Subject: Folding welding table, new product

Hello all,

We sell welding gear to home welders, small repair shops and site fitters. They need a portable welding table for welding, grinding and fitting, which folds away between jobs and has a top that tilts. We expect to sell 20,000 a year. It is a cheap product, so price matters a great deal.

The working surface should be at least 680 x 450 mm and carry 130 kg spread over it. Our customers' clamps have arms up to 25 mm across. They must be able to hold work in the middle of the table, not only round the edge. People also need a square corner to push frames against, at least 15 mm high, which can be put out of the way for large plates. The return clamp goes on the table, so current must pass through the surface. Expect spatter, grinding dust and some damp.

The top must tilt to at least 70 degrees, with level and two or more sloping positions, and must not creep when hammered. We want at least 120 mm of height adjustment, with one setting within 25 mm of the usual 900 mm bench. Somebody will rest a boot on the frame, so allow 300 N for that.

One person in gloves sets it up and folds it without tools. Folded, it must fit a van bay 900 mm wide, 1,200 mm high and 250 mm deep. It may weigh 20 kg at most and should roll rather than be carried. The legs must not flap when it is lifted, and it must stand firmly in use.

Any general metal goods maker should be able to build it: one with machining, casting, welding, presswork, tube and wire work, plastics and finishing in house or nearby, and the usual hardware suppliers.

Regards,
Product manager, workshop equipment

---

## What 130 kg does to a light table

I design for 150 kg (1,470 N), which leaves a margin over the 130 kg asked. Three cases matter:

- **Spread load.** Each post carries 735 N.
- **All of it on the front or rear edge**, 255 mm from the middle. The moment is 1,470 × 0.255 = 375 N·m, or 187 N·m a post. The two nearer legs take 709 N each.
- **All of it at a short end**, 380 mm out with posts at 283 mm. One post would see 1,470 × 663/566 = 1,720 N. As modelled, the table tips before that. With the feet moved out it won't, so the posts and their pins must bear this in full.

The other hard limit is 20 kg, which rules out a thick plate top.

## Layout: two posts on two folding frames

The top turns on two posts. Each post slides in a sleeve, and a front and a rear leg hinge on each sleeve. Panels tie the legs into a front and a rear frame.

| Choice | Taken | Alternative | Why it loses |
|---|---|---|---|
| Top | 2 mm sheet with lips, about 6.9 kg | 3 mm sheet | adds 3.4 kg: 21.2 kg in all |
| Clamp access | three long slots | grid of holes | a 25 mm arm needs large holes, and still clamps only at fixed spots |
| Height | two posts in sleeves | four telescopic legs | four settings to match each time |
| Tilt lock | bolt through a hole | friction clamp | 3 N·m by hand clamps with 3/(0.2 × 0.008) = 1.9 kN; at 0.2 friction two faces hold 0.75 kN where 2.4 kN is needed |
| Leg lean | 25° | 15° | feet only 181 mm out; about 110 kg on the edge tips it, even over the outer rims of 77 mm pads |

At 25° the feet stand 275 mm out, beyond the 255 mm edge.

## A thin top that clamps can pass through

The top is 760 x 510 mm with a 28 mm rim. Its three slots are 559 mm long, 28 mm clear and 142 mm apart. The strips between them span 608 mm from one tilt plate's screws to the other's, and each bends with 24.9 N·m under the spread load. A flat 114 mm strip would see 24,900/76 = 328 MPa and yield. Lips turned down 15 mm along the slots bring it to about 100 MPa.

Bare zinc carries the welding current, where paint would insulate. Six dimples 4 mm deep sink the 3.7 mm screw heads.

## Tilt that cannot creep

Each tilt plate has index holes 77 mm from its pivot, at 0, 30, 65 and 80° both ways. A knob's M8 bolt passes through plate and post into a weld nut. With the load on an edge it resists 187/0.077 = 2.43 kN in shear.

The pivot also carries 735 N, so 2.54 kN in all. Because the plate lies outside the post, the near wall takes 2,540 × 30.5/28, and its bearing stress is 2,770/(8 × 2) = 173 MPa. A 1.5 mm post would reach about 229 MPa, practically yield, so the posts are 2 mm.

A pin in a curved slot ends the swing at 80°. Two nested disc springs at each pivot give drag, by estimate about 12 N·m in all. One at each would give 6 N·m, only just enough to hold the freed top, which could drop on a hand. The drag has to be tested.

## Height: pins carry, knobs steady

Four post holes 50 mm apart set 788, 838, 888 and 938 mm. A 6 mm pin in double shear sees at most 1,720/57 = 30 MPa. A knob presses each post against the sleeve's rear wall to take out the fore-and-aft play. The pin holes are 7 mm, so the post reaches that wall before it binds on the pin. Even at the top setting the post runs through the whole 139 mm sleeve. A cross pin through each post's foot, fitted below the sleeve, stops it 17 mm higher; without it the posts could be lifted out.

## Legs that their own load holds open

An open leg bears on the web of a U-shaped yoke, 22 to 43 mm below the hinge bolt. Load spreads the legs and presses them harder onto this stop. With the load on the front edge, the worst section is the rack's screw hole in a front leg: 709 × 464 × sin 25° = 139 N·m over about 960 mm³, or 145 MPa.

At each hinge a bush reaches through one yoke cheek and one leg wall. Two disc springs draw it against the far wall, with a nylon spacer beyond. The drag comes without squeezing the tube or bending the yoke. I estimate 7 N·m a frame against 3.5 N·m of its weight at 25°.

Folded and carried flat, the rear frame pulls with 3.5/sin 25° = 8.3 N·m, more than that drag. So a hook on the left front leg drops over a pin in the left rear leg, 322 mm below the hinges, where it takes 8.3/0.322 = 26 N. Tied together, the frames can sink by 2.6° at most before one rests on the posts. The right legs have the same holes, unused, so that each pair stays one piece.

## Square corner, boot and wheels

Two angle fences slide on the rear and right rims, from 1 mm below the surface to 20 mm above it. Lever screws clamp them. The long fence's flange is 520 mm wide, to pass between rear legs 536 mm apart when the top tips back.

The panels have a level, ribbed tread for a boot. The 50 mm wheels sit behind the rear legs, 25 mm clear of the floor, and touch when the folded table leans back 18°. A handle pulls 35 mm out of the front rim, which is uppermost when folded.

## Pieces and how 20,000 a year makes them

This volume pays for dies and moulds. The work stays within the trades the brief names, except cold heading, for which a fastener supplier has to be found.

| Pieces | Material | Process | What it asks of the shape |
|---|---|---|---|
| Top | DC01, 2 mm | pierced and flanged in dies, rim folded, zinc | tapered lips, relieved corners |
| Fences, rack | DC01, 2 and 1.2 mm | blanked, folded, powder coated | straight bends, one thickness |
| Handle guide, hook | DC01, 2 mm | blanked, folded, guide spot welded, zinc | flat base; notch clear of the bend |
| Panels | DC01, 1 mm | blanked, pressed, trimmed, powder coated, printed | sloped field walls, low ribs |
| Tilt plates | S235, 3 mm | blanked, bent, reamed, zinc | holes away from bends |
| Yokes, forks | S235 4 mm, DC01 2 mm | progressive die, powder coated | radii equal to thickness |
| Legs, sleeves, posts | S235 tube | sawn, drilled in jigs; posts reamed and zinc, others powder | holes square to the walls, no threads in them |
| Bushes, crush sleeves | S235 tube | cut to length, zinc | plain ends |
| Handle, height pins | S235 rod | handle ends threaded; bent, zinc | generous bends |
| Fence screws, levers | C10C, S235 | cold headed; blanked; zinc | thread stops short of the collar |
| Feet, wheels | PP | moulded | draft, even walls |
| Knobs | PA6-GF30 | moulded round bolts | cored grip |

Screws, nuts, washers, disc springs, spring pins and silicone hose are bought.

## Building it up

1. Weld yokes and nuts to the sleeves, nuts to the posts and the guide to the top; then coat or plate.
2. Hinge the legs to each sleeve, snap on the feet and set the hinge nuts.
3. Join the two sides with the panels; add forks, rack, hook and wheels.
4. Slide in the posts and press the cross pins through their feet; fit height pins, knobs and tilt plates.
5. Screw on the top, then fit fences and handle.

## Check against the brief

| Target | Verdict |
|---|---|
| 680 x 450 mm surface | met: 760 x 510 mm |
| 130 kg, spread | met by calculation at 150 kg; proof test to follow |
| 25 mm clamp arms, mid-table | met: 28 mm slots |
| Square corner, 15 mm, stows away | met: 20 mm up, 1 mm below; squareness to be tested |
| Current through surface | bare zinc; contact to be tested |
| Spatter, dust, damp | zinc and powder coat; to be tested |
| Tilt 70°, level and two slopes, no creep | met: 80°, locked in shear |
| 120 mm adjustment, near 900 mm | met: 150 mm; nearest setting 888 mm |
| 300 N boot | to be tested; yield estimated near 400 N |
| No tools, one gloved person | knobs, pins, levers and a hook only; glove use to be tested |
| Bay 900 x 1,200 x 250 mm | met as modelled: about 807 x 1,060 x 225 mm; to be worked out again with the foot arms |
| 20 kg | 17.8 kg as modelled; the foot arms below may add 2.2 kg at most, and are still to be weighed |
| Rolls; legs do not flap | wheels fitted; legs met with the hook closed, which takes 26 N when carried flat; hinge drag to be tested |
| Stands firmly | missed at the short ends, which overhang the feet and can tip; no tipping at the front and rear edges, which lie inside the feet; sway to be tested |
| Cheap | not costed; pieces, tools and assembly must be priced at 20,000 a year before release |

These weak spots stay open, except the foot's mould, which I accept as it is:

- A compact load on a 200 to 300 mm patch in the middle may yield the strips from about 65 to 100 kg. A 3 mm top would break the mass limit, so deeper lips have to be worked out, or the buyer asked whether a "spread loads only" mark will do.
- A load right at a short end can tip the table: from about 50 kg reckoned at the leg centres (17.8 × 283/97), or 98 kg at the pads' outer rims (17.8 × 321.5/58.5). The feet must bear on the floor 380 mm from the middle, under the top's ends, on steel arms, and arms and legs must be sized for the bending.
- The panel is a footrest, not a step. It will still be stood on, and yields near 400 N, so each panel carries a no-step mark: a struck-out standing figure and the words "Footrest only", printed in white on the flat field. A mark won't hold anyone up: the panel must be stiffened to bear a standing person, though the brief asks only for a resting boot.
- The hook has to be closed by hand. Left open, it lets the rear frame swing out when the table is carried flat. It needs a spring catch that closes by itself, or the buyer's word that closing it by hand is enough.
- The foot's mould shuts off at only 1° round the barbs, which costs tool life.
- Deburring of the long sheet pieces still has to be planned.

The model that follows doesn't have the foot arms yet. We can't release it until they are in, because a table that tips can injure someone.

design.py (build123d, millimetres) builds the pieces and their assembly, and ends with product, the parts list, where each made piece names the folder of its shop programs. Its other words: bodies: what moves as one, the first standing still; joins: how the copies of a body hold; joints: a tree, each at 0 in the pose drawn; after: joints that move first; holds_by: the pair that keeps a setting, or hand, or load; lifted: off the floor for this move; stops: copies that meet at the end of a range; order: each copy with the way it comes from, and how far; show: about six seconds of the product at work; comes_out: pulls right out; carries: the load of its use; yearly: how many are made in a year; spec: the ratings, loads, sizes and flows of such a product; turn: leaves its place by turning. Part 1 of 2:

FILE: design.py
"""Folding welding table with a tilting, slotted top."""
from math import atan, cos, degrees, radians, sin, tan

from build123d import *


# Sheet, tube and holes
SHEET, BEND_R, CORNER_R, NOTCH_R = 2, 2, 3, 1
TUBE_W, TUBE_D, TUBE_R = 30, 25, 2.5
TUBE_WALL, POST_WALL, RACK_T, PANEL_T = 1.5, 2, 1.2, 1
M5_HOLE, M6_HOLE, CLINCH_HOLE = 5.5, 6.6, 8.7
FIT_HOLE, PIVOT_HOLE = 8.1, 8.4  # for the plain shank of an M8 bolt: reamed, and with room for powder
BUSH_D, BUSH_WALL, CRUSH_WALL, CRUSH_HOLE = 8, 0.8, 1.2, 8.2
RIVET_NUT_D, RIVET_NUT_HOLE, RIVET_NUT_HEAD, RIVET_NUT_L = 7, 7.2, 1, 10  # M5 blind rivet nut; its hole has room for powder
WELD_NUT_HOLE, WELD_NUT_H, WELD_NUT_PILOT = 10.5, 6.5, 0.9  # DIN 929 M8
WASHER_T = {5: 1, 6: 1.6, 8: 1.6}  # ISO 7089
DISC_D, DISC_BORE, DISC_T, DISC_FREE, DISC_FITTED = 20, 8.2, 1, 1.55, 1.25  # disc spring, 990 N: its nut draws it flat and is backed a fifth of a turn

# Top
TOP_L, TOP_W, RIM, RIM_HOLE_Z = 760, 510, 28, 14
RIM_GAP = 0.4  # the folded rim has open, relieved corners
SLOT_L, SLOT_W, SLOT_PITCH = 559, 28, 142
LIP_L, LIP_DEPTH, LIP_TAPER, LIP_R = 515, 15, 12, 1  # the lips stiffen the strips between the slots
SLOT_END = SLOT_W + 2 * (LIP_R + SHEET)  # the round ends are as wide as the lips' bends
SCREW_X, SCREW_PITCH = 304, 163
DIMPLE_D, DIMPLE_H = 9.8, 4  # a flat floor that sinks the whole head
HANDLE_D, HANDLE_SPAN, HANDLE_R, HANDLE_OUT = 8, 122, 12, 10
HANDLE_LEG, HANDLE_THREAD, HANDLE_PULL, HANDLE_HOLE = 76, 14, 35, 8.8  # the holes take up the scatter of the bent rod's span
GUIDE_L, GUIDE_BASE, GUIDE_H, GUIDE_GAP = 146, 18, 24, 25  # a second bearing for the handle, behind the rim
HOSE_BORE, HOSE_WALL, HOSE_L = 7.5, 1, 24.5  # between rim and guide it grips the handle, which so stays in or out

# Fences and their lever screws
FENCE_H, FENCE_UP, FENCE_FLANGE = 46, 20, 21
FENCE_DROP, STUD_L = 21, 12
LONG_FLANGE = 520  # the long fence's flange passes between the rear legs
LONG_FENCE, LONG_SPAN, SHORT_FENCE, SHORT_SPAN = 754, 550, 508, 305
COLLAR_D, COLLAR_L, LEVER_SEAT, LEVER_SLOT = 10, 16, 6.5, 3.3
LEVER_T, LEVER_W, LEVER_L = 3, 10, 31
LEVER_Z, LEVER_PIN, LEVER_HOLE = 12, 3, 3.2  # the wing swings over to either side on a pin

# Tilt
TILT = 65
TILT_MAX = 80  # reached both ways on open legs, with the fences up or down
INDEX_ANGLES = (0, 30, TILT, TILT_MAX)
PIVOT_Z, TOP_RISE = 715, 73
PLATE_T, PLATE_R, INDEX_R = 3, 90, 77  # each knob's bolt passes through a round index hole and the post
STOP_R, STOP_D, STOP_L, STOP_SLOT = 50, 6, 36, 6.6  # a pin in a curved slot ends the swing at the last index hole
JOGGLE_Y, JOGGLE, JOGGLE_ANGLE = 20, 9, 35
RAIL_L, RAIL_FLAT = 350, 19
WIDE_D, WIDE_T, TILT_BOLT = 24, 2, 60  # ISO 7093 and nylon washers; two nested disc springs a side give about 12 N m of drag in all
KNOB_D, KNOB_H, KNOB_SKIRT, KNOB_WALL, KNOB_FLUTES, FLUTE_R = 46, 22.5, 11, 3, 5, 9
KNOB_NECK, NECK_D, HUB_D, HEIGHT_STUD, TILT_STUD = 14, 16, 19, 25, 55

# Posts and sleeves
SIDE_X = 283
POST_L, POST_HEAD, POST_STOP = 425, 11, 11  # a pin through the post's foot stops it under the sleeve
HEIGHT_STEP, HEIGHTS = 50, 4
PIN_Z, PIN_D, PIN_L = 597, 6, 62
PIN_HOLE = 7  # wide enough for the pinned post to reach the sleeve's rear wall
PIN_R, PIN_GRIP, PIN_PULL, PIN_OUT = 9, 30, 65, 1.5
SLEEVE_W, SLEEVE_D, SLEEVE_WALL, SLEEVE_Z, SLEEVE_L = 35, 30, 2, 482, 139  # a plain tube guides the post
CLAMP_Z = 605  # the height knob presses the post against the sleeve's rear wall, the way the top would rock

# Legs: places are measured along the leg from the floor
LEAN, FOLD = 25, 24.5
HINGE_Y, HINGE_S, LEG_START, LEG_TAIL = 33, 572, 3.5, 11
YOKE_T, YOKE_R = 4, 4
YOKE_WEB, YOKE_CLEAR, YOKE_LAP, YOKE_DOWN, YOKE_UP = 43, 22, 10, 32, 32
# Each pivot bush slides through one cheek and one wall. Two nested disc springs draw it onto the leg's far wall, and this onto
# a nylon spacer on the far cheek: 2 kN, and about 7 N m of drag for a pair of legs whose weight gives 3.5.
PIVOT_D, PIVOT_WALL, PIVOT_PLAY, PIVOT_PROUD, PIVOT_L = 12, 1.9, 0.5, 1.5, 70  # the play has room for powder
SPACER_T = (SLEEVE_W - TUBE_W) / 2
RACK_S, PANEL_S, PANEL_BOLTS, FORK_S, FORK_BOLTS = 464, 171, 70, 82.5, 35
FOOT_Y = HINGE_Y + HINGE_S * sin(radians(LEAN))
HINGE_Z = HINGE_S * cos(radians(LEAN))
HOOK_S, HOOK_W, HOOK_NOTCH, HOOK_NOSE, HOOK_TAB = 250, 18, 8, 10, 16  # the hook ties the folded frames together
HOOK_REACH, HOOK_TURN = 2 * (HINGE_Y + (HINGE_S - HOOK_S) * sin(radians(LEAN - FOLD))), 90 - LEAN + FOLD
PAD_D, PAD_H, PAD_RIM, SOCKET_S, FOOT_WALL, DRAFT = 77, 10, 2, 36, 2.5, 1
SOCKET_PLAY, CATCH_S, CATCH_HOLE, CATCH_PLAY, BARB_W, BARB_BITE = 0.9, 24, 8.4, 0.5, 4, 0.8
CRUSH_L = TUBE_D - TUBE_WALL  # through the leg's outer wall, down to the inner one

# Tool rack and cross panels
RACK_L, RACK_H, SHELF_L, SHELF_D = 585, 22, 532, 34
RACK_HOLES, RACK_SLOT = ((55, 15), (95, 15), (135, 20), (175, 20)), (40, 10)
PANEL_L, PANEL_H, PANEL_R, TREAD, HEM = 596, 84, 3, 22, 8
FIELD_L, FIELD_H, FIELD_Y, FIELD_RISE = 492, 46, -3, 2
RIBS, RIB_PITCH, RIB_R, RIB_H, RIB_FADE = 21, 18.6, 10, 2.5, 20

# Wheels
FORK_W, FORK_L, FORK_NOSE, AXLE_S, AXLE_OUT = 22, 60, 10, 22, 72  # folded, it rolls from 18 degrees of lean on
WHEEL_D, WHEEL_W, WHEEL_HUB, WHEEL_WALL, WHEEL_PLAY = 50, 15, 14, 3, 0.4
FORK_GAP = FORK_W - 2 * SHEET
BUSH_L = FORK_GAP - 0.2  # room for powder

BELOW, ABOVE = (Align.CENTER, Align.CENTER, Align.MAX), (Align.CENTER, Align.CENTER, Align.MIN)
SIDES = (-1, 1)


# Sheet pieces lie on z = 0, and their flanges fold up.
def rounded(corners):
    """A face from corners (x, y) or (x, y, radius)."""
    with BuildSketch() as sketch:
        Polygon(*[c[:2] for c in corners], align=None)
        for x, y, r in (c for c in corners if len(c) == 3):
            fillet(sketch.vertices().sort_by_distance((x, y, 0))[0], r)
    face = sketch.face()
    return face if face.normal_at().Z > 0 else -face


def tab(length, depth, taper=0, r=CORNER_R):
    """Corners of a plain flange, from one end of its bend to the other."""
    return [(-length / 2, 0), (taper - length / 2, depth, r), (length / 2 - taper, depth, r), (length / 2, 0)]


def both_ways(corners):
    """The left half of an outline, with its mirror image."""
    return corners + [(-x, *rest) for x, *rest in reversed(corners)]


def past_bend(t, r, angle):
    """Where the sheet goes on after a bend that starts at y = 0."""
    axis = t + r if angle > 0 else -r
    return Pos(0, 0, axis) * Rot(angle, 0, 0) * Pos(0, 0, -axis)


def flange(corners, t=SHEET, r=BEND_R, angle=90):
    """A bend that starts at y = 0, and the flat that follows it."""
    start, end = corners[0][0], corners[-1][0]
    with BuildPart() as part:
        with BuildSketch(Plane.XZ), Locations((start, 0)):
            Rectangle(end - start, t, align=Align.MIN)
        revolve(axis=Axis((0, 0, t + r), (1, 0, 0)) if angle > 0 else Axis((0, 0, -r), (-1, 0, 0)), revolution_arc=abs(angle))
        with BuildSketch(past_bend(t, r, angle)):
            add(rounded(corners))
        extrude(amount=t)
    return part.part


BENT = BEND_R + SHEET
DECK_L, DECK_W = TOP_L - 2 * BENT, TOP_W - 2 * BENT
LIP = tab(LIP_L, LIP_DEPTH - LIP_R - SHEET, LIP_TAPER)
SLOT_YS = (-SLOT_PITCH, 0, SLOT_PITCH)
DIMPLES = [(s * SCREW_X, k * SCREW_PITCH) for s in SIDES for k in (-1, 0, 1)]


def rim_outline(size):
    """The rim widens past its bend, to close the corner."""
    end = size / 2 - SHEET - RIM_GAP
    return both_ways([(BENT + NOTCH_R - size / 2, 0), (-end, 3, 2), (-end, RIM - BENT, 2)])


LONG_RIM, SHORT_RIM = rim_outline(TOP_L), rim_outline(TOP_W)


def make_top():
    """Lies face down: +y is the front rim."""
    with BuildPart() as top:
        with BuildSketch():
            Rectangle(DECK_L, DECK_W)
            with GridLocations(DECK_L, DECK_W, 2, 2):
                Circle(NOTCH_R, mode=Mode.SUBTRACT)
            with Locations(*[(0, y) for y in SLOT_YS]):
                SlotOverall(SLOT_L, SLOT_END, mode=Mode.SUBTRACT)
        extrude(amount=SHEET)
        for turn in (0, 180):
            add(Rot(0, 0, turn) * Pos(0, DECK_W / 2) * flange(LONG_RIM))
            add(Rot(0, 0, turn + 90) * Pos(0, DECK_L / 2) * flange(SHORT_RIM))
            add([Rot(0, 0, turn) * Pos(0, y - SLOT_END / 2) * flange(LIP, r=LIP_R) for y in SLOT_YS])
        with Locations(*DIMPLES):
            with Locations((0, 0, SHEET)):
                Cone(DIMPLE_D / 2 + DIMPLE_H, DIMPLE_D / 2, DIMPLE_H, align=ABOVE)
            Cone(DIMPLE_D / 2 + DIMPLE_H, DIMPLE_D / 2, DIMPLE_H, align=ABOVE, mode=Mode.SUBTRACT)
            Cylinder(M5_HOLE / 2, RIM, mode=Mode.SUBTRACT)
        for turn, reach, span, d in ((0, TOP_W, HANDLE_SPAN, HANDLE_HOLE), (180, TOP_W, LONG_SPAN, CLINCH_HOLE), (-90, TOP_L, SHORT_SPAN, CLINCH_HOLE)):
            with Locations(Rot(0, 0, turn) * Pos(0, reach / 2, RIM_HOLE_Z) * Rot(90, 0, 0)), GridLocations(span, 0, 2, 1):
                Cylinder(d / 2, SHEET, align=ABOVE, mode=Mode.SUBTRACT)
    return top.part


FENCE_FLAT = FENCE_H - BENT
FENCE_SCREW = FENCE_UP + RIM_HOLE_Z


def fence_leaf(length, flanged):
    """The upper edge lies at y = 0. Beside a shorter flange the leaf ends before the bend."""
    edge = FENCE_FLAT - NOTCH_R
    step = [(-flanged / 2, edge, 0.8), (-length / 2, edge, CORNER_R)] if flanged < length else []
    return both_ways([(-flanged / 2, FENCE_FLAT), *step, (-length / 2, 0, CORNER_R)])


def make_fence(length, span, flanged):
    with BuildPart() as fence:
        with BuildSketch():
            add(rounded(fence_leaf(length, flanged)))
            with Locations((0, FENCE_SCREW - FENCE_DROP / 2)), GridLocations(span, 0, 2, 1):
                SlotCenterToCenter(FENCE_DROP, M6_HOLE, rotation=90, mode=Mode.SUBTRACT)
        extrude(amount=SHEET)
        add(Pos(0, FENCE_FLAT) * flange(tab(flanged, FENCE_FLANGE - BENT)))
    return fence.part


def make_long_fence():
    return make_fence(LONG_FENCE, LONG_SPAN, LONG_FLANGE)


def make_short_fence():
    return make_fence(SHORT_FENCE, SHORT_SPAN, SHORT_FENCE)


def make_fence_screw():
    """M6; the collar bears at z = 0, and its slot takes the lever."""
    with BuildPart() as screw:
        Cylinder(3, STUD_L, align=BELOW)
        Cylinder(COLLAR_D / 2, COLLAR_L, align=ABOVE)
        with Locations((0, 0, LEVER_SEAT)):
            Box(COLLAR_D, LEVER_SLOT, COLLAR_L, align=ABOVE, mode=Mode.SUBTRACT)
        with Locations(Pos(0, 0, LEVER_Z) * Rot(90, 0, 0)):
            Hole(LEVER_PIN / 2)
    return screw.part


def make_lever():
    """The pin is the origin, and the wing points along y."""
    with BuildPart() as lever:
        with BuildSketch():
            with Locations((0, (LEVER_L - LEVER_W / 2) / 2)):
                SlotOverall(LEVER_L + LEVER_W / 2, LEVER_W, rotation=90)
            Circle(LEVER_HOLE / 2, mode=Mode.SUBTRACT)
        extrude(amount=LEVER_T)
    return lever.part


def make_handle():
    """The bar lies on the x axis; both legs end in M8."""
    half, length = HANDLE_SPAN / 2, HANDLE_OUT + HANDLE_LEG
    with BuildPart() as handle:
        with BuildLine():
            FilletPolyline((-half, length), (-half, 0), (half, 0), (half, length), radius=HANDLE_R)
        with BuildSketch(Plane.XZ.offset(-length)), Locations((-half, 0)):
            Circle(HANDLE_D / 2)
        sweep()
    return handle.part


def make_handle_guide():
    """Lies on the top's underside; its bend starts at y = 0."""
    with BuildPart() as guide:
        with BuildSketch(Rot(0, 0, 180)):
            add(rounded(tab(GUIDE_L, GUIDE_BASE)))
        extrude(amount=SHEET)
        add(flange(tab(GUIDE_L, GUIDE_H - BENT)))
        with Locations(Pos(0, BENT, RIM_HOLE_Z - SHEET) * Rot(90, 0, 0)), GridLocations(HANDLE_SPAN, 0, 2, 1):
            Cylinder(HANDLE_HOLE / 2, SHEET, align=ABOVE, mode=Mode.SUBTRACT)
    return guide.part


# The joggle brings the rail's web clear of the screws under the top.
JOGGLE_FLAT = (JOGGLE - 3 * PLATE_T * (1 - cos(radians(JOGGLE_ANGLE)))) / sin(radians(JOGGLE_ANGLE))
JOGGLE_RUN = 3 * PLATE_T * sin(radians(JOGGLE_ANGLE)) + JOGGLE_FLAT * cos(radians(JOGGLE_ANGLE))
RAIL_Y = TOP_RISE - SHEET - DIMPLE_H
WEB_H = RAIL_Y - 2 * PLATE_T - JOGGLE_Y - JOGGLE_RUN
RAIL_SLOPE = both_ways([(-PLATE_R, 0), (-PLATE_R, JOGGLE_FLAT)])
RAIL_WEB = both_ways([(-PLATE_R, 0), (-PLATE_R, 5, 5), (-RAIL_L / 2, WEB_H - 5, CORNER_R), (-RAIL_L / 2, WEB_H)])
RAIL_HOLE_Z = SCREW_X - SIDE_X - TUBE_W / 2
INDEXES = sorted({s * a for a in INDEX_ANGLES for s in SIDES})
PLATE_HOLES = [(0, 0), *[(INDEX_R * sin(radians(a)), -INDEX_R * cos(radians(a))) for a in INDEXES]]


def make_tilt_plate():
    """The pivot is the origin, and z = 0 lies on the post."""
    t = PLATE_T
    with BuildPart() as plate:
        with BuildSketch():
            Circle(PLATE_R)
            split(bisect_by=Plane.XZ)
            Rectangle(2 * PLATE_R, JOGGLE_Y, align=(Align.CENTER, Align.MIN))
            with BuildLine(mode=Mode.PRIVATE):
                arc = CenterArc((0, 0), STOP_R, -90 - TILT_MAX, 2 * TILT_MAX)
            SlotArc(arc, STOP_SLOT, mode=Mode.SUBTRACT)
            with Locations(*PLATE_HOLES):
                Circle(FIT_HOLE / 2, mode=Mode.SUBTRACT)
        extrude(amount=t)
        add(Pos(0, JOGGLE_Y) * flange(RAIL_SLOPE, t, t, -JOGGLE_ANGLE))
        add(Pos(0, JOGGLE_Y) * past_bend(t, t, -JOGGLE_ANGLE) * Pos(0, JOGGLE_FLAT) * flange(RAIL_WEB, t, t, JOGGLE_ANGLE))
        add(Pos(0, RAIL_Y - 2 * t, -JOGGLE) * flange(tab(RAIL_L, RAIL_FLAT), t, t))
        with Locations(Pos(0, RAIL_Y, RAIL_HOLE_Z) * Rot(90, 0, 0)), GridLocations(SCREW_PITCH, 0, 3, 1):
            Cylinder(M5_HOLE / 2, t, align=ABOVE, mode=Mode.SUBTRACT)
    return plate.part


def knob_grip(inset):
    """The fluted grip, or with an inset the room inside it."""
    height = KNOB_SKIRT - inset
    lean = height * tan(radians(2 * DRAFT))
    with BuildPart() as grip:
        with Locations((0, 0, KNOB_H - KNOB_SKIRT)):
            Cone(KNOB_D / 2 - inset, KNOB_D / 2 - inset - lean, height, align=ABOVE)
            with PolarLocations(KNOB_D / 2 + FLUTE_R / 2, KNOB_FLUTES, start_angle=180):
                Cone(FLUTE_R + inset, FLUTE_R + inset + lean, height, align=ABOVE, mode=Mode.SUBTRACT)
    return grip.part


def make_knob():
    """Moulded over the head of an M8 hexagon bolt; the neck bears at z = 0."""
    neck, hub, lean = NECK_D / 2, HUB_D / 2, 0.2
    with BuildPart() as knob:
        add(knob_grip(0))
        fillet(knob.edges().group_by(Axis.Z)[1], 4)
        fillet(knob.edges().group_by(Axis.Z)[-1], 2)
        add(knob_grip(KNOB_WALL), mode=Mode.SUBTRACT)
        with BuildSketch(Plane.XZ):
            Polygon((0, 0), (neck - lean, 0), (neck, KNOB_NECK - 3), (hub - lean, KNOB_NECK - 1), (hub, KNOB_H - 1), (0, KNOB_H - 1), align=None)
        revolve(axis=Axis.Z)
        add(Pos(0, 0, KNOB_NECK) * hex_bolt(8, HEIGHT_STUD), mode=Mode.SUBTRACT)
    return knob.part


def tube(length, holes, w=TUBE_W, d=TUBE_D, wall=TUBE_WALL, r=TUBE_R):
    """Stands on z = 0; holes are (height, diameter, plane, walls): one wall is the one that the plane faces."""
    with BuildPart() as part:
        with BuildSketch():
            RectangleRounded(w, d, r)
            RectangleRounded(w - 2 * wall, d - 2 * wall, r - wall, mode=Mode.SUBTRACT)
        extrude(amount=length)
        for z, size, plane, walls in holes:
            with Locations(Pos(0, 0, z) * plane.offset(w).location):
                Cylinder(size / 2, walls * w, align=BELOW, mode=Mode.SUBTRACT)
    return part.part


def screw_holes(middle, span):
    """For two M5 screws through a leg, each in a crush sleeve."""
    return [(middle + s * span / 2, size, Plane.XZ, walls) for s in SIDES for size, walls in ((M5_HOLE, 2), (CRUSH_HOLE, 1))]


POST_Z = PIVOT_Z + POST_HEAD - POST_L
PIN_PLAY = (PIN_HOLE - PIN_D) / 2  # the post hangs on the pin, and the pin lies in the sleeve
POST_HOLES = [(PIVOT_Z - POST_Z - drop, size, Plane.YZ, 2) for drop, size in ((0, FIT_HOLE), (STOP_R, STOP_D), (INDEX_R, FIT_HOLE))]
POST_HOLES += [(PIVOT_Z - POST_Z - INDEX_R, WELD_NUT_HOLE, Plane.ZY, 1), (POST_STOP, STOP_D, Plane.YZ, 2)]
POST_HOLES += [(PIN_Z - PIN_PLAY - POST_Z - k * HEIGHT_STEP, PIN_HOLE, Plane.YZ, 2) for k in range(HEIGHTS)]
SLEEVE_HOLES = [(PIN_Z + PIN_PLAY - SLEEVE_Z, PIN_HOLE, Plane.YZ, 2), (CLAMP_Z - SLEEVE_Z, WELD_NUT_HOLE, Plane.XZ, 1)]
LEG_HOLES = [(CATCH_S, CATCH_HOLE, Plane.YZ, 2), (HINGE_S, PIVOT_HOLE, Plane.YZ, 2), (HINGE_S, PIVOT_D + PIVOT_PLAY, Plane.YZ, 1), *screw_holes(PANEL_S, PANEL_BOLTS)]
FRONT_HOLES = LEG_HOLES + [(RACK_S, RIVET_NUT_HOLE, Plane.XZ, 1), (HOOK_S, RIVET_NUT_HOLE, Plane.ZY, 1)]
REAR_HOLES = LEG_HOLES + screw_holes(FORK_S, FORK_BOLTS) + [(HOOK_S, STOP_D, Plane.YZ, 2)]
FLOOR = Plane(Rot(LEAN, 0, 0))  # as a leg sees it
LEG_END = Plane(Pos(0, 0, LEG_START) * Rot(LEAN, 0, 0))


def make_post():
    return tube(POST_L, POST_HOLES, wall=POST_WALL)


def make_sleeve():
    return tube(SLEEVE_L, SLEEVE_HOLES, SLEEVE_W, SLEEVE_D, SLEEVE_WALL)


def make_leg(holes):
    """The origin is where its axis meets the floor; -y is the outer face."""
    with BuildPart() as leg:
        add(tube(HINGE_S + LEG_TAIL, holes))
        extrude(leg.faces().sort_by(Axis.Z)[0], TUBE_D)
        split(bisect_by=LEG_END)
    return leg.part


def make_front_leg():
    return make_leg(FRONT_HOLES)


def make_rear_leg():
    return make_leg(REAR_HOLES)

def make_height_pin():
    """The tip is the origin."""
    with BuildPart() as pin:
        with BuildLine(Plane.XZ):
            FilletPolyline((0, 0), (PIN_L + PIN_R, 0), (PIN_L + PIN_R, -PIN_R - PIN_GRIP), radius=PIN_R)
        with BuildSketch(Plane.YZ):
            Circle(PIN_D / 2)
        sweep()
        chamfer(pin.faces().filter_by(GeomType.PLANE).edges(), 0.5)
    return pin.part


def channel(cheek, gap, eye, eye_ds, t=SHEET, r=BEND_R):
    """A U along x, gap wide inside, with two like cheeks; eye_ds are the holes in the one at -y and the one at +y."""
    start, end, half = cheek[0][0], cheek[-1][0], gap / 2 - r
    with BuildPart() as part:
        with BuildSketch(), Locations(((start + end) / 2, 0)):
            Rectangle(end - start, 2 * half)
        extrude(amount=t)
        add(Pos(0, half) * flange(cheek, t, r))
        mirror(about=Plane.XZ)
        for side, size in zip(SIDES, eye_ds):
            with Locations(Pos(eye[0], 0, t + r + eye[1]) * Rot(-90 * side, 0, 0)):
                Cylinder(size / 2, gap, align=ABOVE, mode=Mode.SUBTRACT)
    return part.part


# The open leg bears on the yoke's web. The web ends below the bolt, so that the tail swings clear of it.
YOKE_EYE, YOKE_HOLES = (0, TUBE_D / 2 - YOKE_R), (PIVOT_HOLE, PIVOT_D + PIVOT_PLAY)
CHEEK_X = SLEEVE_W / 2 + YOKE_T
PIVOT_BUSH_L = CHEEK_X + PIVOT_PROUD + TUBE_W / 2 - TUBE_WALL


def on_sleeve(up):
    """A corner of the yoke's cheek that laps the sleeve's side, so far above the hinge."""
    out, lean = HINGE_Y - SLEEVE_D / 2 + YOKE_LAP, radians(LEAN)
    return out * sin(lean) + up * cos(lean), YOKE_EYE[1] + out * cos(lean) - up * sin(lean)

YOKE_CHEEK = [(-YOKE_WEB, 0), (-YOKE_WEB, 8, 5), (*on_sleeve(-YOKE_DOWN), CORNER_R), (*on_sleeve(YOKE_UP), CORNER_R),
              (14, -4, 15), (-8, -4, 10), (-YOKE_CLEAR, YOKE_T, YOKE_T / 2), (-YOKE_CLEAR, 0)]


def make_yoke():
    return channel(YOKE_CHEEK, SLEEVE_W, YOKE_EYE, YOKE_HOLES, YOKE_T, YOKE_R)


FORK_EYE = (AXLE_S - FORK_S, AXLE_OUT - TUBE_D / 2 - BENT)
FORK_CHEEK = [(-FORK_L / 2, 0), (-FORK_L / 2, 4, 5), (FORK_EYE[0] - FORK_NOSE, FORK_EYE[1] - FORK_NOSE, 10), (FORK_EYE[0] - FORK_NOSE, FORK_EYE[1] + FORK_NOSE, 9),
              (FORK_EYE[0] + FORK_NOSE, FORK_EYE[1] + FORK_NOSE, 15), (FORK_L / 2, 8, 5), (FORK_L / 2, 0)]


def make_fork():
    with BuildPart() as fork:
        add(channel(FORK_CHEEK, FORK_GAP, FORK_EYE, (M6_HOLE, M6_HOLE)))
        with GridLocations(FORK_BOLTS, 0, 2, 1):
            Hole(M5_HOLE / 2)
    return fork.part


def make_hook():
    """Its screw is the origin, and x points up the leg; the notch drops over a pin in the other frame."""
    end = HOOK_REACH + HOOK_NOSE
    with BuildPart() as hook:
        with BuildSketch():
            Circle(HOOK_W / 2)
            Rectangle(end, HOOK_W, align=(Align.MIN, Align.CENTER))
            Circle(M5_HOLE / 2, mode=Mode.SUBTRACT)
            with Locations((HOOK_REACH, 0)):
                Circle(HOOK_NOTCH / 2, mode=Mode.SUBTRACT)
                Rectangle(HOOK_NOTCH, HOOK_W, align=(Align.CENTER, Align.MIN), mode=Mode.SUBTRACT)
        extrude(amount=SHEET)
        add(Rot(0, 0, -90) * Pos(0, end) * flange(tab(HOOK_W, HOOK_TAB - BENT)))  # a tab for a gloved finger
    return hook.part


def bush_tube(length, wall, outside=BUSH_D):
    with BuildPart() as bush:
        Cylinder(outside / 2, length)
        Hole(outside / 2 - wall)
    return bush.part


def make_pivot_bush():
    return bush_tube(PIVOT_BUSH_L, PIVOT_WALL, PIVOT_D)


def make_axle_bush():
    return bush_tube(BUSH_L, BUSH_WALL)


def make_crush_sleeve():
    return bush_tube(CRUSH_L, CRUSH_WALL)


def make_wheel():
    bore, hub, tread = (BUSH_D + WHEEL_PLAY) / 2, WHEEL_HUB / 2, WHEEL_D / 2
    nave, side, web = FORK_GAP / 2 - WHEEL_PLAY, WHEEL_W / 2, WHEEL_WALL / 2
    lean = side * tan(radians(DRAFT))
    with BuildPart() as wheel:
        with BuildSketch(Plane.XZ):
            add(rounded([(bore, 0), (tread, 0), (tread - 2 * lean, side, 1.5), (tread - WHEEL_WALL, side), (tread - WHEEL_WALL - lean, web, 1),
                         (hub + lean, web, 1), (hub, nave), (bore + lean, nave)]))
            mirror(about=Plane.XZ)
        revolve(axis=Axis.Z)
    return wheel.part


def dome(inset):
    """The foot's pad, or with an inset the room under it."""
    edge, top = PAD_D / 2 - 1.5 * inset, PAD_H - inset
    brim = (edge - 0.6 * PAD_RIM, PAD_RIM * (1 - inset / 4))
    with BuildPart() as pad:
        with BuildSketch(Plane.XZ):
            with BuildLine():
                Polyline((0, top), (0, 0), (edge, 0), brim)
                TangentArc((0, top), brim, tangent=(1, 0))
            make_face()
        revolve(axis=Axis.Z)
    return FLOOR.location * pad.part


def foot_hollow():
    with BuildPart() as hollow:
        add(dome(FOOT_WALL))
        with BuildSketch(Plane.XY.offset(2 * PAD_H)):
            RectangleRounded(TUBE_W + 2 * FOOT_WALL + 1, TUBE_D + 2 * FOOT_WALL + 1, TUBE_R + FOOT_WALL)
        extrude(amount=-4 * PAD_H, taper=DRAFT, mode=Mode.SUBTRACT)
    return hollow.part


def foot_windows():
    """Through the sole the mould shapes the barbs' undersides to the holes in the leg."""
    with BuildPart() as windows:
        with BuildSketch(Plane.XY.offset(CATCH_S)), GridLocations(TUBE_W + SOCKET_PLAY - BARB_W - 1, 0, 2, 1):
            Rectangle(BARB_W + 1, BARB_W + 1)
        extrude(amount=-CATCH_S - PAD_H, taper=-DRAFT)
        with Locations(Pos(0, 0, CATCH_S + CATCH_PLAY) * Rot(0, 90, 0)):
            Cylinder(CATCH_HOLE / 2, 2 * TUBE_W, mode=Mode.SUBTRACT)
    return windows.part


def make_foot():
    """Lies in its leg's coordinates. Two barbs in the socket snap into holes in the tube's sides."""
    tip, wall, low = TUBE_W / 2 - BARB_BITE, (TUBE_W + SOCKET_PLAY) / 2, CATCH_S - CATCH_HOLE / 2
    with BuildPart() as socket:
        with BuildSketch(Plane.XY.offset(SOCKET_S)):
            RectangleRounded(TUBE_W + SOCKET_PLAY, TUBE_D + SOCKET_PLAY, TUBE_R + 0.3)
        extrude(amount=-SOCKET_S - PAD_H, taper=DRAFT / 2)
        with BuildSketch(Plane.XZ):
            Polygon((tip, low), (wall, low), (wall, low + 7), (tip, low + 2), align=None)
            mirror(about=Plane.YZ)
        extrude(amount=BARB_W / 2, both=True, mode=Mode.SUBTRACT)
        split(bisect_by=LEG_END)
    with BuildPart() as foot:
        with BuildSketch(Plane.XY.offset(SOCKET_S)):
            RectangleRounded(TUBE_W + 2 * FOOT_WALL - 0.2, TUBE_D + 2 * FOOT_WALL - 0.2, TUBE_R + 1.5)
        extrude(amount=-SOCKET_S - PAD_H, taper=-DRAFT * 0.6)
        split(bisect_by=FLOOR)
        add(dome(0))
        add([socket.part, foot_hollow(), foot_windows()], mode=Mode.SUBTRACT)
    return foot.part


SHELF_Y = RACK_H / 2 + NOTCH_R
RACK_FACE = both_ways([(-SHELF_L / 2, SHELF_Y), (-SHELF_L / 2, RACK_H / 2, 0.8), (-RACK_L / 2, RACK_H / 2, 1), (-RACK_L / 2, -RACK_H / 2, 1)])


def make_rack():
    """Lies face down; the shelf is level when the table stands."""
    with BuildPart() as rack:
        with BuildSketch():
            add(rounded(RACK_FACE))
            with GridLocations(2 * SIDE_X, 0, 2, 1):
                Circle(M5_HOLE / 2, mode=Mode.SUBTRACT)
        extrude(amount=RACK_T)
        add(Pos(0, SHELF_Y) * flange(tab(SHELF_L, SHELF_D), RACK_T, RACK_T, 90 - LEAN))
        with BuildSketch(Pos(0, SHELF_Y) * past_bend(RACK_T, RACK_T, 90 - LEAN) * Pos(0, SHELF_D / 2)):
            SlotOverall(*RACK_SLOT)
            for x, d in RACK_HOLES:
                with GridLocations(2 * x, 0, 2, 1):
                    Circle(d / 2)
        extrude(amount=RACK_T, mode=Mode.SUBTRACT)
    return rack.part


def panel_form(inset):
    """All that lies behind the panel's outer face (inset 0) or its inner face (inset PANEL_T)."""
    out, bend, deep = PANEL_R + PANEL_T, radians(90 - LEAN), 2 * TREAD
    face, r = PANEL_T - inset, out - inset
    corner, lower = PANEL_H / 2 + r * tan(bend / 2), -PANEL_H / 2 - r
    sunk, nose, fade = RIB_R - RIB_H, RIB_R - inset, radians(RIB_FADE)
    with BuildPart() as rib:  # a drop that wraps the corner and fades out on the tread
        with BuildSketch():
            with BuildLine():
                arc = CenterArc((0, 0), nose, -90, 90 + RIB_FADE)
                Polyline(arc @ 1, (0, nose / sin(fade)), arc @ 0)
            make_face()
        revolve(axis=Axis.Y)
    with BuildPart() as form:
        with BuildSketch(Plane.YZ):
            add(rounded([(lower, -deep), (lower, face, r), (corner, face, r), (corner + (deep + face) / tan(bend), -deep)]))
        extrude(amount=PANEL_L / 2 + TREAD, both=True)
        with BuildSketch(Pos(0, FIELD_Y, face)):
            slim = 2 * inset * tan(radians(22.5))
            RectangleRounded(FIELD_L + 2 - slim, FIELD_H + 2 - slim, 6 - slim / 2)
        extrude(amount=FIELD_RISE, taper=45)
        centre = Pos(0, PANEL_H / 2 + (out - sunk) * tan(bend / 2), PANEL_T - sunk)
        add([centre * Pos((k - RIBS // 2) * RIB_PITCH, 0) * Rot(LEAN - 90, 0, 0) * rib.part for k in range(RIBS)])
    return form.part


def make_panel():
    """z = 0 lies on the legs; tread and hem reach in between them. The no-step mark is printed on the field."""
    with BuildPart() as panel:
        add(panel_form(0))
        add(panel_form(PANEL_T), mode=Mode.SUBTRACT)
        with BuildPart(mode=Mode.INTERSECT):
            with BuildSketch(Plane.YZ):
                Polygon((-PANEL_H, PANEL_H), (-PANEL_H, -HEM), (0, -HEM), (PANEL_H / 2, -TREAD), (PANEL_H, PANEL_H / 2 * tan(radians(LEAN)) - TREAD), (PANEL_H, PANEL_H), align=None)
            extrude(amount=SHELF_L / 2, both=True)
            with BuildSketch():
                RectangleRounded(PANEL_L, PANEL_H, CORNER_R)
            extrude(amount=PANEL_T)
        with GridLocations(2 * SIDE_X, PANEL_BOLTS, 2, 2):
            Hole(M5_HOLE / 2)
    return panel.part


# Bought parts
FLATS, NUT_H = {5: 8, 6: 10, 8: 13}, {5: 3.6, 8: 6.8}
CAP_H, CAP_THREAD = {5: 10.5, 6: 12}, {5: 6, 6: 7.5}


def hexagon(flats, height):
    with BuildPart() as part:
        with BuildSketch():
            RegularPolygon(flats / 2, 6, major_radius=False)
        extrude(amount=height)
    return part.part


def hex_bolt(d, length):
    with BuildPart() as bolt:
        add(hexagon(FLATS[d], {6: 4, 8: 5.3}[d]))
        Cylinder(d / 2, length, align=BELOW)
    return bolt.part


def pan_screw(length):
    """ISO 7045 M5."""
    with BuildPart() as screw:
        Cylinder(4.75, 3.7, align=ABOVE)
        fillet(screw.edges().sort_by(Axis.Z)[-1], 2)
        Cylinder(2.5, length, align=BELOW)
        with BuildSketch(Plane.XY.offset(3.7)):
            Rectangle(4.8, 1)
            Rectangle(1, 4.8)
        extrude(amount=-2, mode=Mode.SUBTRACT)
    return screw.part


def lock_nut(d):
    with BuildPart() as part:
        add(hexagon(FLATS[d], NUT_H[d]))
        Cylinder(0.46 * FLATS[d], NUT_H[d] + 0.3 * d, align=ABOVE)
        Hole(d / 2)
    return part.part


def dome_nut(d):
    """DIN 986: a nylon-insert nut under a cap."""
    with BuildPart() as part:
        Cylinder(0.475 * FLATS[d], CAP_H[d], align=ABOVE)
        fillet(part.edges().sort_by(Axis.Z)[-1], 0.4 * FLATS[d])
        add(hexagon(FLATS[d], 0.8 * d))
        Cylinder(d / 2, CAP_H[d] - 1, align=ABOVE, mode=Mode.SUBTRACT)
    return part.part


def washer(d, t=None, outside=None):
    with BuildPart() as part:
        Cylinder((outside or 2 * d) / 2, t or WASHER_T[d], align=ABOVE)
        Hole({5: 5.3, 6: 6.4, 8: 8.4}[d] / 2)
    return part.part


def disc_spring():
    """As fitted; the outer edge bears at z = 0."""
    bore, rim = DISC_BORE / 2, DISC_D / 2
    with BuildPart() as part:
        with BuildSketch(Plane.XZ):
            Polygon((rim, 0), (rim, DISC_T), (bore, DISC_FITTED), (bore, DISC_FITTED - DISC_T), align=None)
        revolve(axis=Axis.Z)
    return part.part


def spring_pin(d, length):
    """ISO 8752, as fitted; its slit is left out."""
    return bush_tube(length, d / 5, d)


def weld_nut():
    """DIN 929 M8."""
    with BuildPart() as part:
        add(hexagon(14, WELD_NUT_H))
        Cylinder(WELD_NUT_HOLE / 2 - 0.05, WELD_NUT_PILOT, align=BELOW)
        Hole(4)
    return part.part


def rivet_nut():
    with BuildPart() as part:
        Cylinder(5, RIVET_NUT_HEAD, align=ABOVE)
        Cylinder(RIVET_NUT_D / 2, RIVET_NUT_L, align=BELOW)
        Cylinder(RIVET_NUT_HOLE / 2, TUBE_WALL, align=BELOW)  # setting swells it into its hole, and folds a collar behind the wall
        Hole(2.5)
    return part.part


def clinch_nut():
    with BuildPart() as part:
        Cylinder(5.5, 4, align=ABOVE)
        Cylinder(CLINCH_HOLE / 2, 0.9, align=BELOW)
        Hole(3)
    return part.part


# Places. Of two like places the left one comes first, and front before rear.
FLIP = Rot(180, 0, 0)
POSTS = [Rot(0, 0, turn) * Pos(SIDE_X, 0) for turn in (180, 0)]  # +x points outward
FRONT = Pos(0, -FOOT_Y) * Rot(-LEAN, 0, 0)
REAR = Rot(0, 0, 180) * FRONT
LEGS = [FRONT * Pos(s * SIDE_X, 0) for s in SIDES] + [REAR * Pos(-s * SIDE_X, 0) for s in SIDES]
HINGES = [leg * Pos(0, 0, HINGE_S) * Rot(0, 90, 0) for leg in LEGS]  # z points to the bolt's head; left and right legs are alike
TOP = Pos(0, 0, PIVOT_Z) * Rot(TILT, 0, 0) * Pos(0, 0, TOP_RISE)
RIMS = [TOP * Pos(0, TOP_W / 2), TOP * Rot(0, 0, -90) * Pos(0, TOP_L / 2)]  # rear and right; +y points outward
FENCE_SCREWS = [rim * Pos(s * span / 2, 0, -RIM_HOLE_Z) * Rot(-90, 0, 0) for rim, span in zip(RIMS, (LONG_SPAN, SHORT_SPAN)) for s in SIDES]
LEVERS = [p * Pos(0, 0, SHEET + WASHER_T[6]) * Rot(0, 0, turn) for p, turn in zip(FENCE_SCREWS, (180, 0, -TILT, 10))]
SWINGS = (90, 90, 0, 50)
WINGS = [p * Pos(0, 0, LEVER_Z) * Rot(90, 0, 0) * Rot(0, 0, -swing) for p, swing in zip(LEVERS, SWINGS)]
HANDLE = TOP * Pos(0, -TOP_W / 2 - HANDLE_OUT, -RIM_HOLE_Z)
HANDLE_LEGS = [HANDLE * Pos(s * HANDLE_SPAN / 2, HANDLE_OUT + SHEET) * Rot(-90, 0, 0) for s in SIDES]  # from the rim inward


def across(z, x, y=0):
    """On each side of the table, x out from the middle of the tubes, with z pointing outward."""
    return [Pos(s * (SIDE_X + x), y, z) * Rot(0, 90 * s, 0) for s in SIDES]


def on_leg(s, out):
    """On a leg's outer face, with z pointing away from it."""
    return Pos(0, -TUBE_D / 2 - out, s) * Rot(90, 0, 0)


def hinges(x):
    return [p * Pos(0, 0, x) for p in HINGES]


def axles(x):
    axle = (REAR * Pos(0, -AXLE_OUT, AXLE_S)).position
    return across(axle.Z, x, axle.Y)


# The M5 screws through the legs: (leg, place along it, thickness of what they hold)
BOLTED = [(leg, PANEL_S + s * PANEL_BOLTS / 2, PANEL_T) for leg in LEGS for s in SIDES]
BOLTED += [(leg, FORK_S + s * FORK_BOLTS / 2, SHEET) for leg in LEGS[2:] for s in SIDES]
RACK_NUTS = [leg * on_leg(RACK_S, 0) for leg in LEGS[:2]]
HOOK = LEGS[0] * Pos(-TUBE_W / 2, 0, HOOK_S) * Rot(0, -90, 0)  # on the left front leg's side, with z pointing outward
HOOK_PIN = LEGS[2] * Pos((STOP_L - TUBE_W) / 2, 0, HOOK_S) * Rot(0, 90, 0)
LEG_NUTS = [leg * on_leg(s, -TUBE_D) * FLIP for leg, s, _ in BOLTED]
TOP_NUTS = [TOP * Pos(x, y, -DIMPLE_H - SHEET - PLATE_T) * FLIP for x, y in DIMPLES]
PLATE_X, DISCS_X = TUBE_W / 2 + PLATE_T, CHEEK_X + DISC_T + DISC_FITTED
TILT_KNOBS = across(PIVOT_Z - INDEX_R, PLATE_X)
CLAMPS = [Pos(s * SIDE_X, 0, CLAMP_Z) * Rot(90, 0, 0) for s in SIDES]
HEIGHT_KNOBS = [p * Pos(0, 0, TUBE_D / 2 + HEIGHT_STUD - KNOB_NECK) for p in CLAMPS]

if __name__ == "__main__":
    front_leg, rear_leg, post, sleeve, yoke, foot = make_front_leg(), make_rear_leg(), make_post(), make_sleeve(), make_yoke(), make_foot()
    panel, fork, wheel, bush, pin, knob = make_panel(), make_fork(), make_wheel(), make_axle_bush(), make_height_pin(), make_knob()
    plate, pivot_bush, fence_screw, lever = make_tilt_plate(), make_pivot_bush(), make_fence_screw(), make_lever()
    crush_sleeve, pivot_bolt, nut8, leg_screw, short_screw, cap_nut = make_crush_sleeve(), hex_bolt(8, PIVOT_L), lock_nut(8), pan_screw(35), pan_screw(16), dome_nut(5)
    washer5, washer6, washer8, wide_washer = washer(5), washer(6), washer(8), washer(8, WIDE_T, WIDE_D)
    assembly = Compound(children=[
        *[Pos(s * SIDE_X, 0, SLEEVE_Z) * sleeve for s in SIDES],  # Sleeve
        *[p * on_leg(HINGE_S, YOKE_T) * Rot(0, 0, 90) * FLIP * yoke for p in LEGS],  # Yoke
        *[p * weld_nut() for p in [q * Pos(0, 0, SLEEVE_D / 2) for q in CLAMPS] + [q * FLIP for q in across(PIVOT_Z - INDEX_R, -TUBE_W / 2)]],  # Weld nut
        *[p * front_leg for p in LEGS[:2]],  # Front leg
        *[p * rear_leg for p in LEGS[2:]],  # Rear leg
        *[p * foot for p in LEGS],  # Foot
        *[p * washer(8, SPACER_T) for p in hinges(-SLEEVE_W / 2)],  # Spacer
        *[p * pivot_bush for p in hinges(CHEEK_X + PIVOT_PROUD - PIVOT_BUSH_L / 2)],  # Pivot bush
        *[p * pivot_bolt for p in hinges(CHEEK_X + PIVOT_PROUD + WASHER_T[8])],  # Pivot bolt
        *[p * disc_spring() for p in [q * FLIP for q in hinges(-CHEEK_X) + hinges(-CHEEK_X - DISC_T)] + across(PIVOT_Z, PLATE_X + 2 * WIDE_T) + across(PIVOT_Z, PLATE_X + 2 * WIDE_T + DISC_T)],  # Disc spring
        *[p * washer8 for p in hinges(CHEEK_X + PIVOT_PROUD) + hinges(-DISCS_X - WASHER_T[8])],  # Pivot washer
        *[p * FLIP * nut8 for p in hinges(-DISCS_X - WASHER_T[8]) + across(PIVOT_Z, -TUBE_W / 2 - WIDE_T)],  # Pivot nut
        *[p * rivet_nut() for p in RACK_NUTS + [HOOK]],  # Rivet nut
        FRONT * on_leg(RACK_S, RIVET_NUT_HEAD + RACK_T) * Rot(0, 180, 0) * make_rack(),  # Rack-1
        *[p * short_screw for p in [q * Pos(0, 0, RIVET_NUT_HEAD + RACK_T) for q in RACK_NUTS] + [HOOK * Pos(0, 0, RIVET_NUT_HEAD + SHEET)]],  # Rack screw
        HOOK * Pos(0, 0, RIVET_NUT_HEAD) * make_hook(),  # Hook-1
        *[leg * on_leg(s, TUBE_WALL + CRUSH_L / 2 - TUBE_D) * crush_sleeve for leg, s, _ in BOLTED],  # Crush sleeve
        *[p * on_leg(PANEL_S, 0) * panel for p in (FRONT, REAR)],  # Panel
        *[p * on_leg(FORK_S, 0) * Rot(0, 0, 90) * fork for p in LEGS[2:]],  # Fork
        *[leg * on_leg(s, t) * leg_screw for leg, s, t in BOLTED],  # Leg screw
        *[p * washer5 for p in LEG_NUTS + TOP_NUTS],  # Washer
        *[p * Pos(0, 0, WASHER_T[5]) * cap_nut for p in LEG_NUTS],  # Dome nut
        *[p * wheel for p in axles(0)],  # Wheel
        *[p * bush for p in axles(0)],  # Axle bush
        *[p * hex_bolt(6, 35) for p in axles(FORK_W / 2 + WASHER_T[6])],  # Axle bolt
        *[p * washer6 for p in axles(FORK_W / 2) + axles(-FORK_W / 2 - WASHER_T[6])],  # Axle washer
        *[p * FLIP * dome_nut(6) for p in axles(-FORK_W / 2 - WASHER_T[6])],  # Axle nut
        *[p * Pos(0, 0, POST_Z) * post for p in POSTS],  # Post
        *[p * Pos(SLEEVE_W / 2 + PIN_OUT - PIN_L, 0, PIN_Z) * pin for p in POSTS],  # Height pin
        *[p * knob for p in HEIGHT_KNOBS + TILT_KNOBS],  # Knob
        *[p * Pos(0, 0, KNOB_NECK) * hex_bolt(8, HEIGHT_STUD) for p in HEIGHT_KNOBS],  # Height stud
        *[p * Pos(0, 0, KNOB_NECK) * hex_bolt(8, TILT_STUD) for p in TILT_KNOBS],  # Tilt stud
        *[p * spring_pin(STOP_D, STOP_L) for p in across(PIVOT_Z - STOP_R, (STOP_L - TUBE_W) / 2) + across(POST_Z + POST_STOP, 0) + [HOOK_PIN]],  # Stop pin
        *[TOP * p * Pos(TUBE_W / 2, 0, -TOP_RISE) * Plane.YZ.location * plate for p in POSTS],  # Tilt plate

        *[p * wide_washer for p in across(PIVOT_Z, PLATE_X)],  # Drag washer
        *[p * wide_washer for p in across(PIVOT_Z, PLATE_X + WIDE_T) + across(PIVOT_Z, -TUBE_W / 2 - WIDE_T)],  # Wide washer
        *[p * hex_bolt(8, TILT_BOLT) for p in across(PIVOT_Z, PLATE_X + 2 * WIDE_T + DISC_T + DISC_FITTED)],  # Tilt bolt
        TOP * FLIP * make_top(),  # Top-1
        *[TOP * Pos(x, y, -DIMPLE_H) * short_screw for x, y in DIMPLES],  # Top screw
        *[p * Pos(0, 0, WASHER_T[5]) * lock_nut(5) for p in TOP_NUTS],  # Top nut
        *[p * Pos(0, 0, -SHEET) * FLIP * clinch_nut() for p in FENCE_SCREWS],  # Clinch nut
        RIMS[0] * Pos(0, 0, FENCE_UP) * Rot(-90, 0, 0) * make_long_fence(),  # Long fence-1
        RIMS[1] * Pos(0, 0, FENCE_UP) * Rot(-90, 0, 0) * make_short_fence(),  # Short fence-1
        *[p * Pos(0, 0, SHEET) * washer6 for p in FENCE_SCREWS],  # Fence washer
        *[p * fence_screw for p in LEVERS],  # Fence screw
        *[p * Pos(0, 0, -LEVER_T / 2) * lever for p in WINGS],  # Lever
        *[p * spring_pin(LEVER_PIN, COLLAR_D) for p in WINGS],  # Lever pin
        TOP * FLIP * Pos(0, TOP_W / 2 - SHEET - GUIDE_GAP - BENT, SHEET) * make_handle_guide(),  # Handle guide-1
        *[p * Pos(0, 0, GUIDE_GAP - HOSE_L / 2) * bush_tube(HOSE_L, HOSE_WALL, HOSE_BORE + 2 * HOSE_WALL) for p in HANDLE_LEGS],  # Drag hose
        HANDLE * make_handle(),  # Handle-1
        *[p * Pos(0, 0, GUIDE_GAP + SHEET + HANDLE_PULL) * nut8 for p in HANDLE_LEGS],  # Handle nut
    ])


def copies(name, *numbers):
    return [f"{name}-{n}" for n in numbers]

def made(name, material, finish, **more):
    return {name: {"folder": name.lower().replace(" ", "_"), "material": material, "finish": finish, **more}}


def axis_of(place):
    return {"at": list(place.position), "axis": list(place.z_axis.direction)}


def put(names, place, travel=60, way=1):
    """A step of assembly: the copies come in along the z axis of a place."""
    return {"put": [names] if isinstance(names, str) else names, "from": list(way * place.z_axis.direction), "travel": travel}


def thread(d, pitch, start, end, male=True):
    return {"male": male, "d": d, "pitch": pitch, "from": [0, 0, start], "to": [0, 0, end]}


def bought(name, grams, *threads, material="mild steel S235", finish="zinc steel"):
    return {"bought": name, "material": material, "finish": finish, "grams": grams, "threads": list(threads)}


def shank_bolt(length):
    """ISO 4014 M8: only the last 22 are threaded, so that what turns on it runs on the plain shank."""
    return bought(f"hexagon bolt ISO 4014 M8x{length} 8.8", round(6 + 0.37 * length), thread(8, 1.25, 22 - length, -length), material="bolt steel 23MnB4")


BLACK, YELLOW, BRIGHT = "black paint", "#c9b56e zinc", "zinc steel"  # the black is a powder coat
NYLON = {"material": "PA6", "finish": "black plastic"}
DC01, S235, C10C = "steel DC01", "mild steel S235", "cold-heading steel C10C"
OUT, UP = across(0, 0), Location()
TILT_TURNS = 34  # seven turns free a tilt knob from its nut; for the rest it is drawn straight out
KNOBS = [("left height knob", "frame", HEIGHT_KNOBS[0], 8), ("right height knob", "frame", HEIGHT_KNOBS[1], 8),
         ("left tilt knob", "posts", TILT_KNOBS[0], TILT_TURNS), ("right tilt knob", "posts", TILT_KNOBS[1], TILT_TURNS)]
FREE_TILT = {"left tilt knob": 360 * TILT_TURNS, "right tilt knob": 360 * TILT_TURNS}
FREE_HEIGHT = {"left height knob": 360, "right height knob": 360, "left pin.slide": PIN_PULL, "right pin.slide": PIN_PULL}
FREE_FENCES = {f"lever {n}": 180 for n in (1, 2, 3, 4)}
STRAIGHT = {f"wing {n}": swing for n, swing in enumerate(SWINGS, 1) if swing}  # straight out, a wing passes the fence's flange
FOLDED = {"front legs": FOLD, "rear legs": FOLD}  # side by side, just before the pads meet
FOLD_MAX = LEAN + degrees(atan((HINGE_Y - TUBE_D) / (HINGE_Z - POST_Z)))  # one pair alone swings on to the posts
SINK, LIFT = PIVOT_Z - PLATE_R - SLEEVE_Z - SLEEVE_L, SLEEVE_Z - POST_Z - POST_STOP - STOP_D / 2
LEG_NAMES = copies("Front leg", 1, 2) + copies("Rear leg", 1, 2)
IN_HINGE = ("Spacer", "Pivot bush", "Pivot bolt", "Pivot nut")  # clamped to the leg, they turn with it
THROUGH_LEG = ("Leg screw", "Crush sleeve", "Washer", "Dome nut")


def group(name, first, *steps):
    return {"group": name, "steps": [{"put": [first]}, *steps]}


def side_frame(n):
    """A sleeve with its yokes and nut, welded; then its two legs."""
    steps = [put(f"Yoke-{n}", Rot(90, 0, 0)), put(f"Yoke-{n + 2}", Rot(-90, 0, 0)), put(f"Weld nut-{n}", CLAMPS[n - 1])]
    for k in (n, n + 2):
        leg, hinge = LEGS[k - 1], HINGES[k - 1]
        steps += [put(LEG_NAMES[k - 1], leg, 90, -1), put(f"Foot-{k}", leg, way=-1), put(f"Spacer-{k}", UP, 120),
                  *[put(f"{name}-{k}", hinge, 80) for name in ("Pivot bush", "Pivot washer", "Pivot bolt")],
                  *[put(name, hinge, way=-1) for name in (*copies("Disc spring", k, k + 4), f"Pivot washer-{k + 4}", f"Pivot nut-{k}")],  # the nut is set with thread-locking compound
                  put([f"Crush sleeve-{i}" for i, bolt in enumerate(BOLTED, 1) if bolt[0] is leg], leg * on_leg(0, 0))]
    steps.append(put(f"Rivet nut-{n}", FACE))
    return group(f"side {n}", f"Sleeve-{n}", *steps)


def screwed(place, numbers):
    return [put(copies("Leg screw", *numbers), place), *[put(copies(name, *numbers), place, 20, -1) for name in ("Washer", "Dome nut")]]


def wheel_steps(n):
    out = OUT[n - 1]
    return [group(f"wheel {n}", f"Wheel-{n}", put(f"Axle bush-{n}", out)), put(f"@wheel {n}", BACK), put(f"Axle washer-{n}", out), put(f"Axle bolt-{n}", out),
            put(f"Axle washer-{n + 2}", out, way=-1), put(f"Axle nut-{n}", out, way=-1)]


def post_steps(n):
    out, clamp = OUT[n - 1], CLAMPS[n - 1]
    return [group(f"post {n}", f"Post-{n}", put(f"Weld nut-{n + 2}", out, way=-1), put(f"Stop pin-{n}", out)), put(f"@post {n}", UP, 330), put(f"Stop pin-{n + 2}", out), put(f"Height pin-{n}", out, 70),
            group(f"height knob {n}", f"Height stud-{n}", put(f"Knob-{n}", clamp)), put(f"@height knob {n}", clamp),  # the knobs are moulded round their bolts, not pushed on
            *[put(name, out, 70) for name in (f"Tilt plate-{n}", f"Drag washer-{n}", f"Wide washer-{n}", f"Disc spring-{n + 8}", f"Disc spring-{n + 10}", f"Tilt bolt-{n}")],
            put(f"Wide washer-{n + 2}", out, way=-1), put(f"Pivot nut-{n + 4}", out, way=-1),
            group(f"tilt knob {n}", f"Tilt stud-{n}", put(f"Knob-{n + 2}", out)), put(f"@tilt knob {n}", out)]


def lever_steps(n):
    place = FENCE_SCREWS[n - 1]
    return [put(f"Fence washer-{n}", place), group(f"lever screw {n}", f"Fence screw-{n}", put(f"Lever-{n}", place), put(f"Lever pin-{n}", WINGS[n - 1])), put(f"@lever screw {n}", place)]


FACE, BACK, PULL = FRONT * on_leg(0, 0), REAR * on_leg(0, 0), HANDLE * Rot(90, 0, 0)
NORMAL = TOP.z_axis.direction
ORDER = [
    side_frame(1), side_frame(2), {"put": ["@side 1"]}, put("Panel-1", FACE), put("@side 2", OUT[1]), put("Panel-2", BACK), put(copies("Fork", 1, 2), BACK),
    *screwed(FACE, range(1, 5)), *screwed(BACK, range(5, 13)),
    put("Rack-1", FACE), put(copies("Rack screw", 1, 2), FACE),  # the rack screws are set with thread-locking compound
    put("Rivet nut-3", HOOK), put("Hook-1", HOOK), put("Rack screw-3", HOOK), put("Stop pin-5", OUT[0]),  # this screw is locked likewise, with the hook just free to turn
    *wheel_steps(1), *wheel_steps(2), *post_steps(1), *post_steps(2),
    group("top", "Top-1", put("Handle guide-1", TOP, way=-1), *[put(f"Clinch nut-{n}", place, 15, -1) for n, place in enumerate(FENCE_SCREWS, 1)]), put("@top", TOP),
    put(copies("Top screw", *range(1, 7)), TOP), *[{"put": copies(name, *range(first + 3 * k, first + 3 * k + 3)), "path": [list(-12 * NORMAL), [45 * s, 0, 0], list(-200 * NORMAL)]} for name, first in (("Washer", 13), ("Top nut", 1)) for k, s in enumerate(SIDES)],
    put("Long fence-1", FENCE_SCREWS[0]), put("Short fence-1", FENCE_SCREWS[2]), *[step for n in (1, 2, 3, 4) for step in lever_steps(n)],
    put(copies("Drag hose", 1, 2), TOP, way=-1), put("Handle-1", PULL, 90), put(copies("Handle nut", 1, 2), PULL, 14, -1),
]

product = {
    "name": "Folding welding table",
    "yearly": 20000,
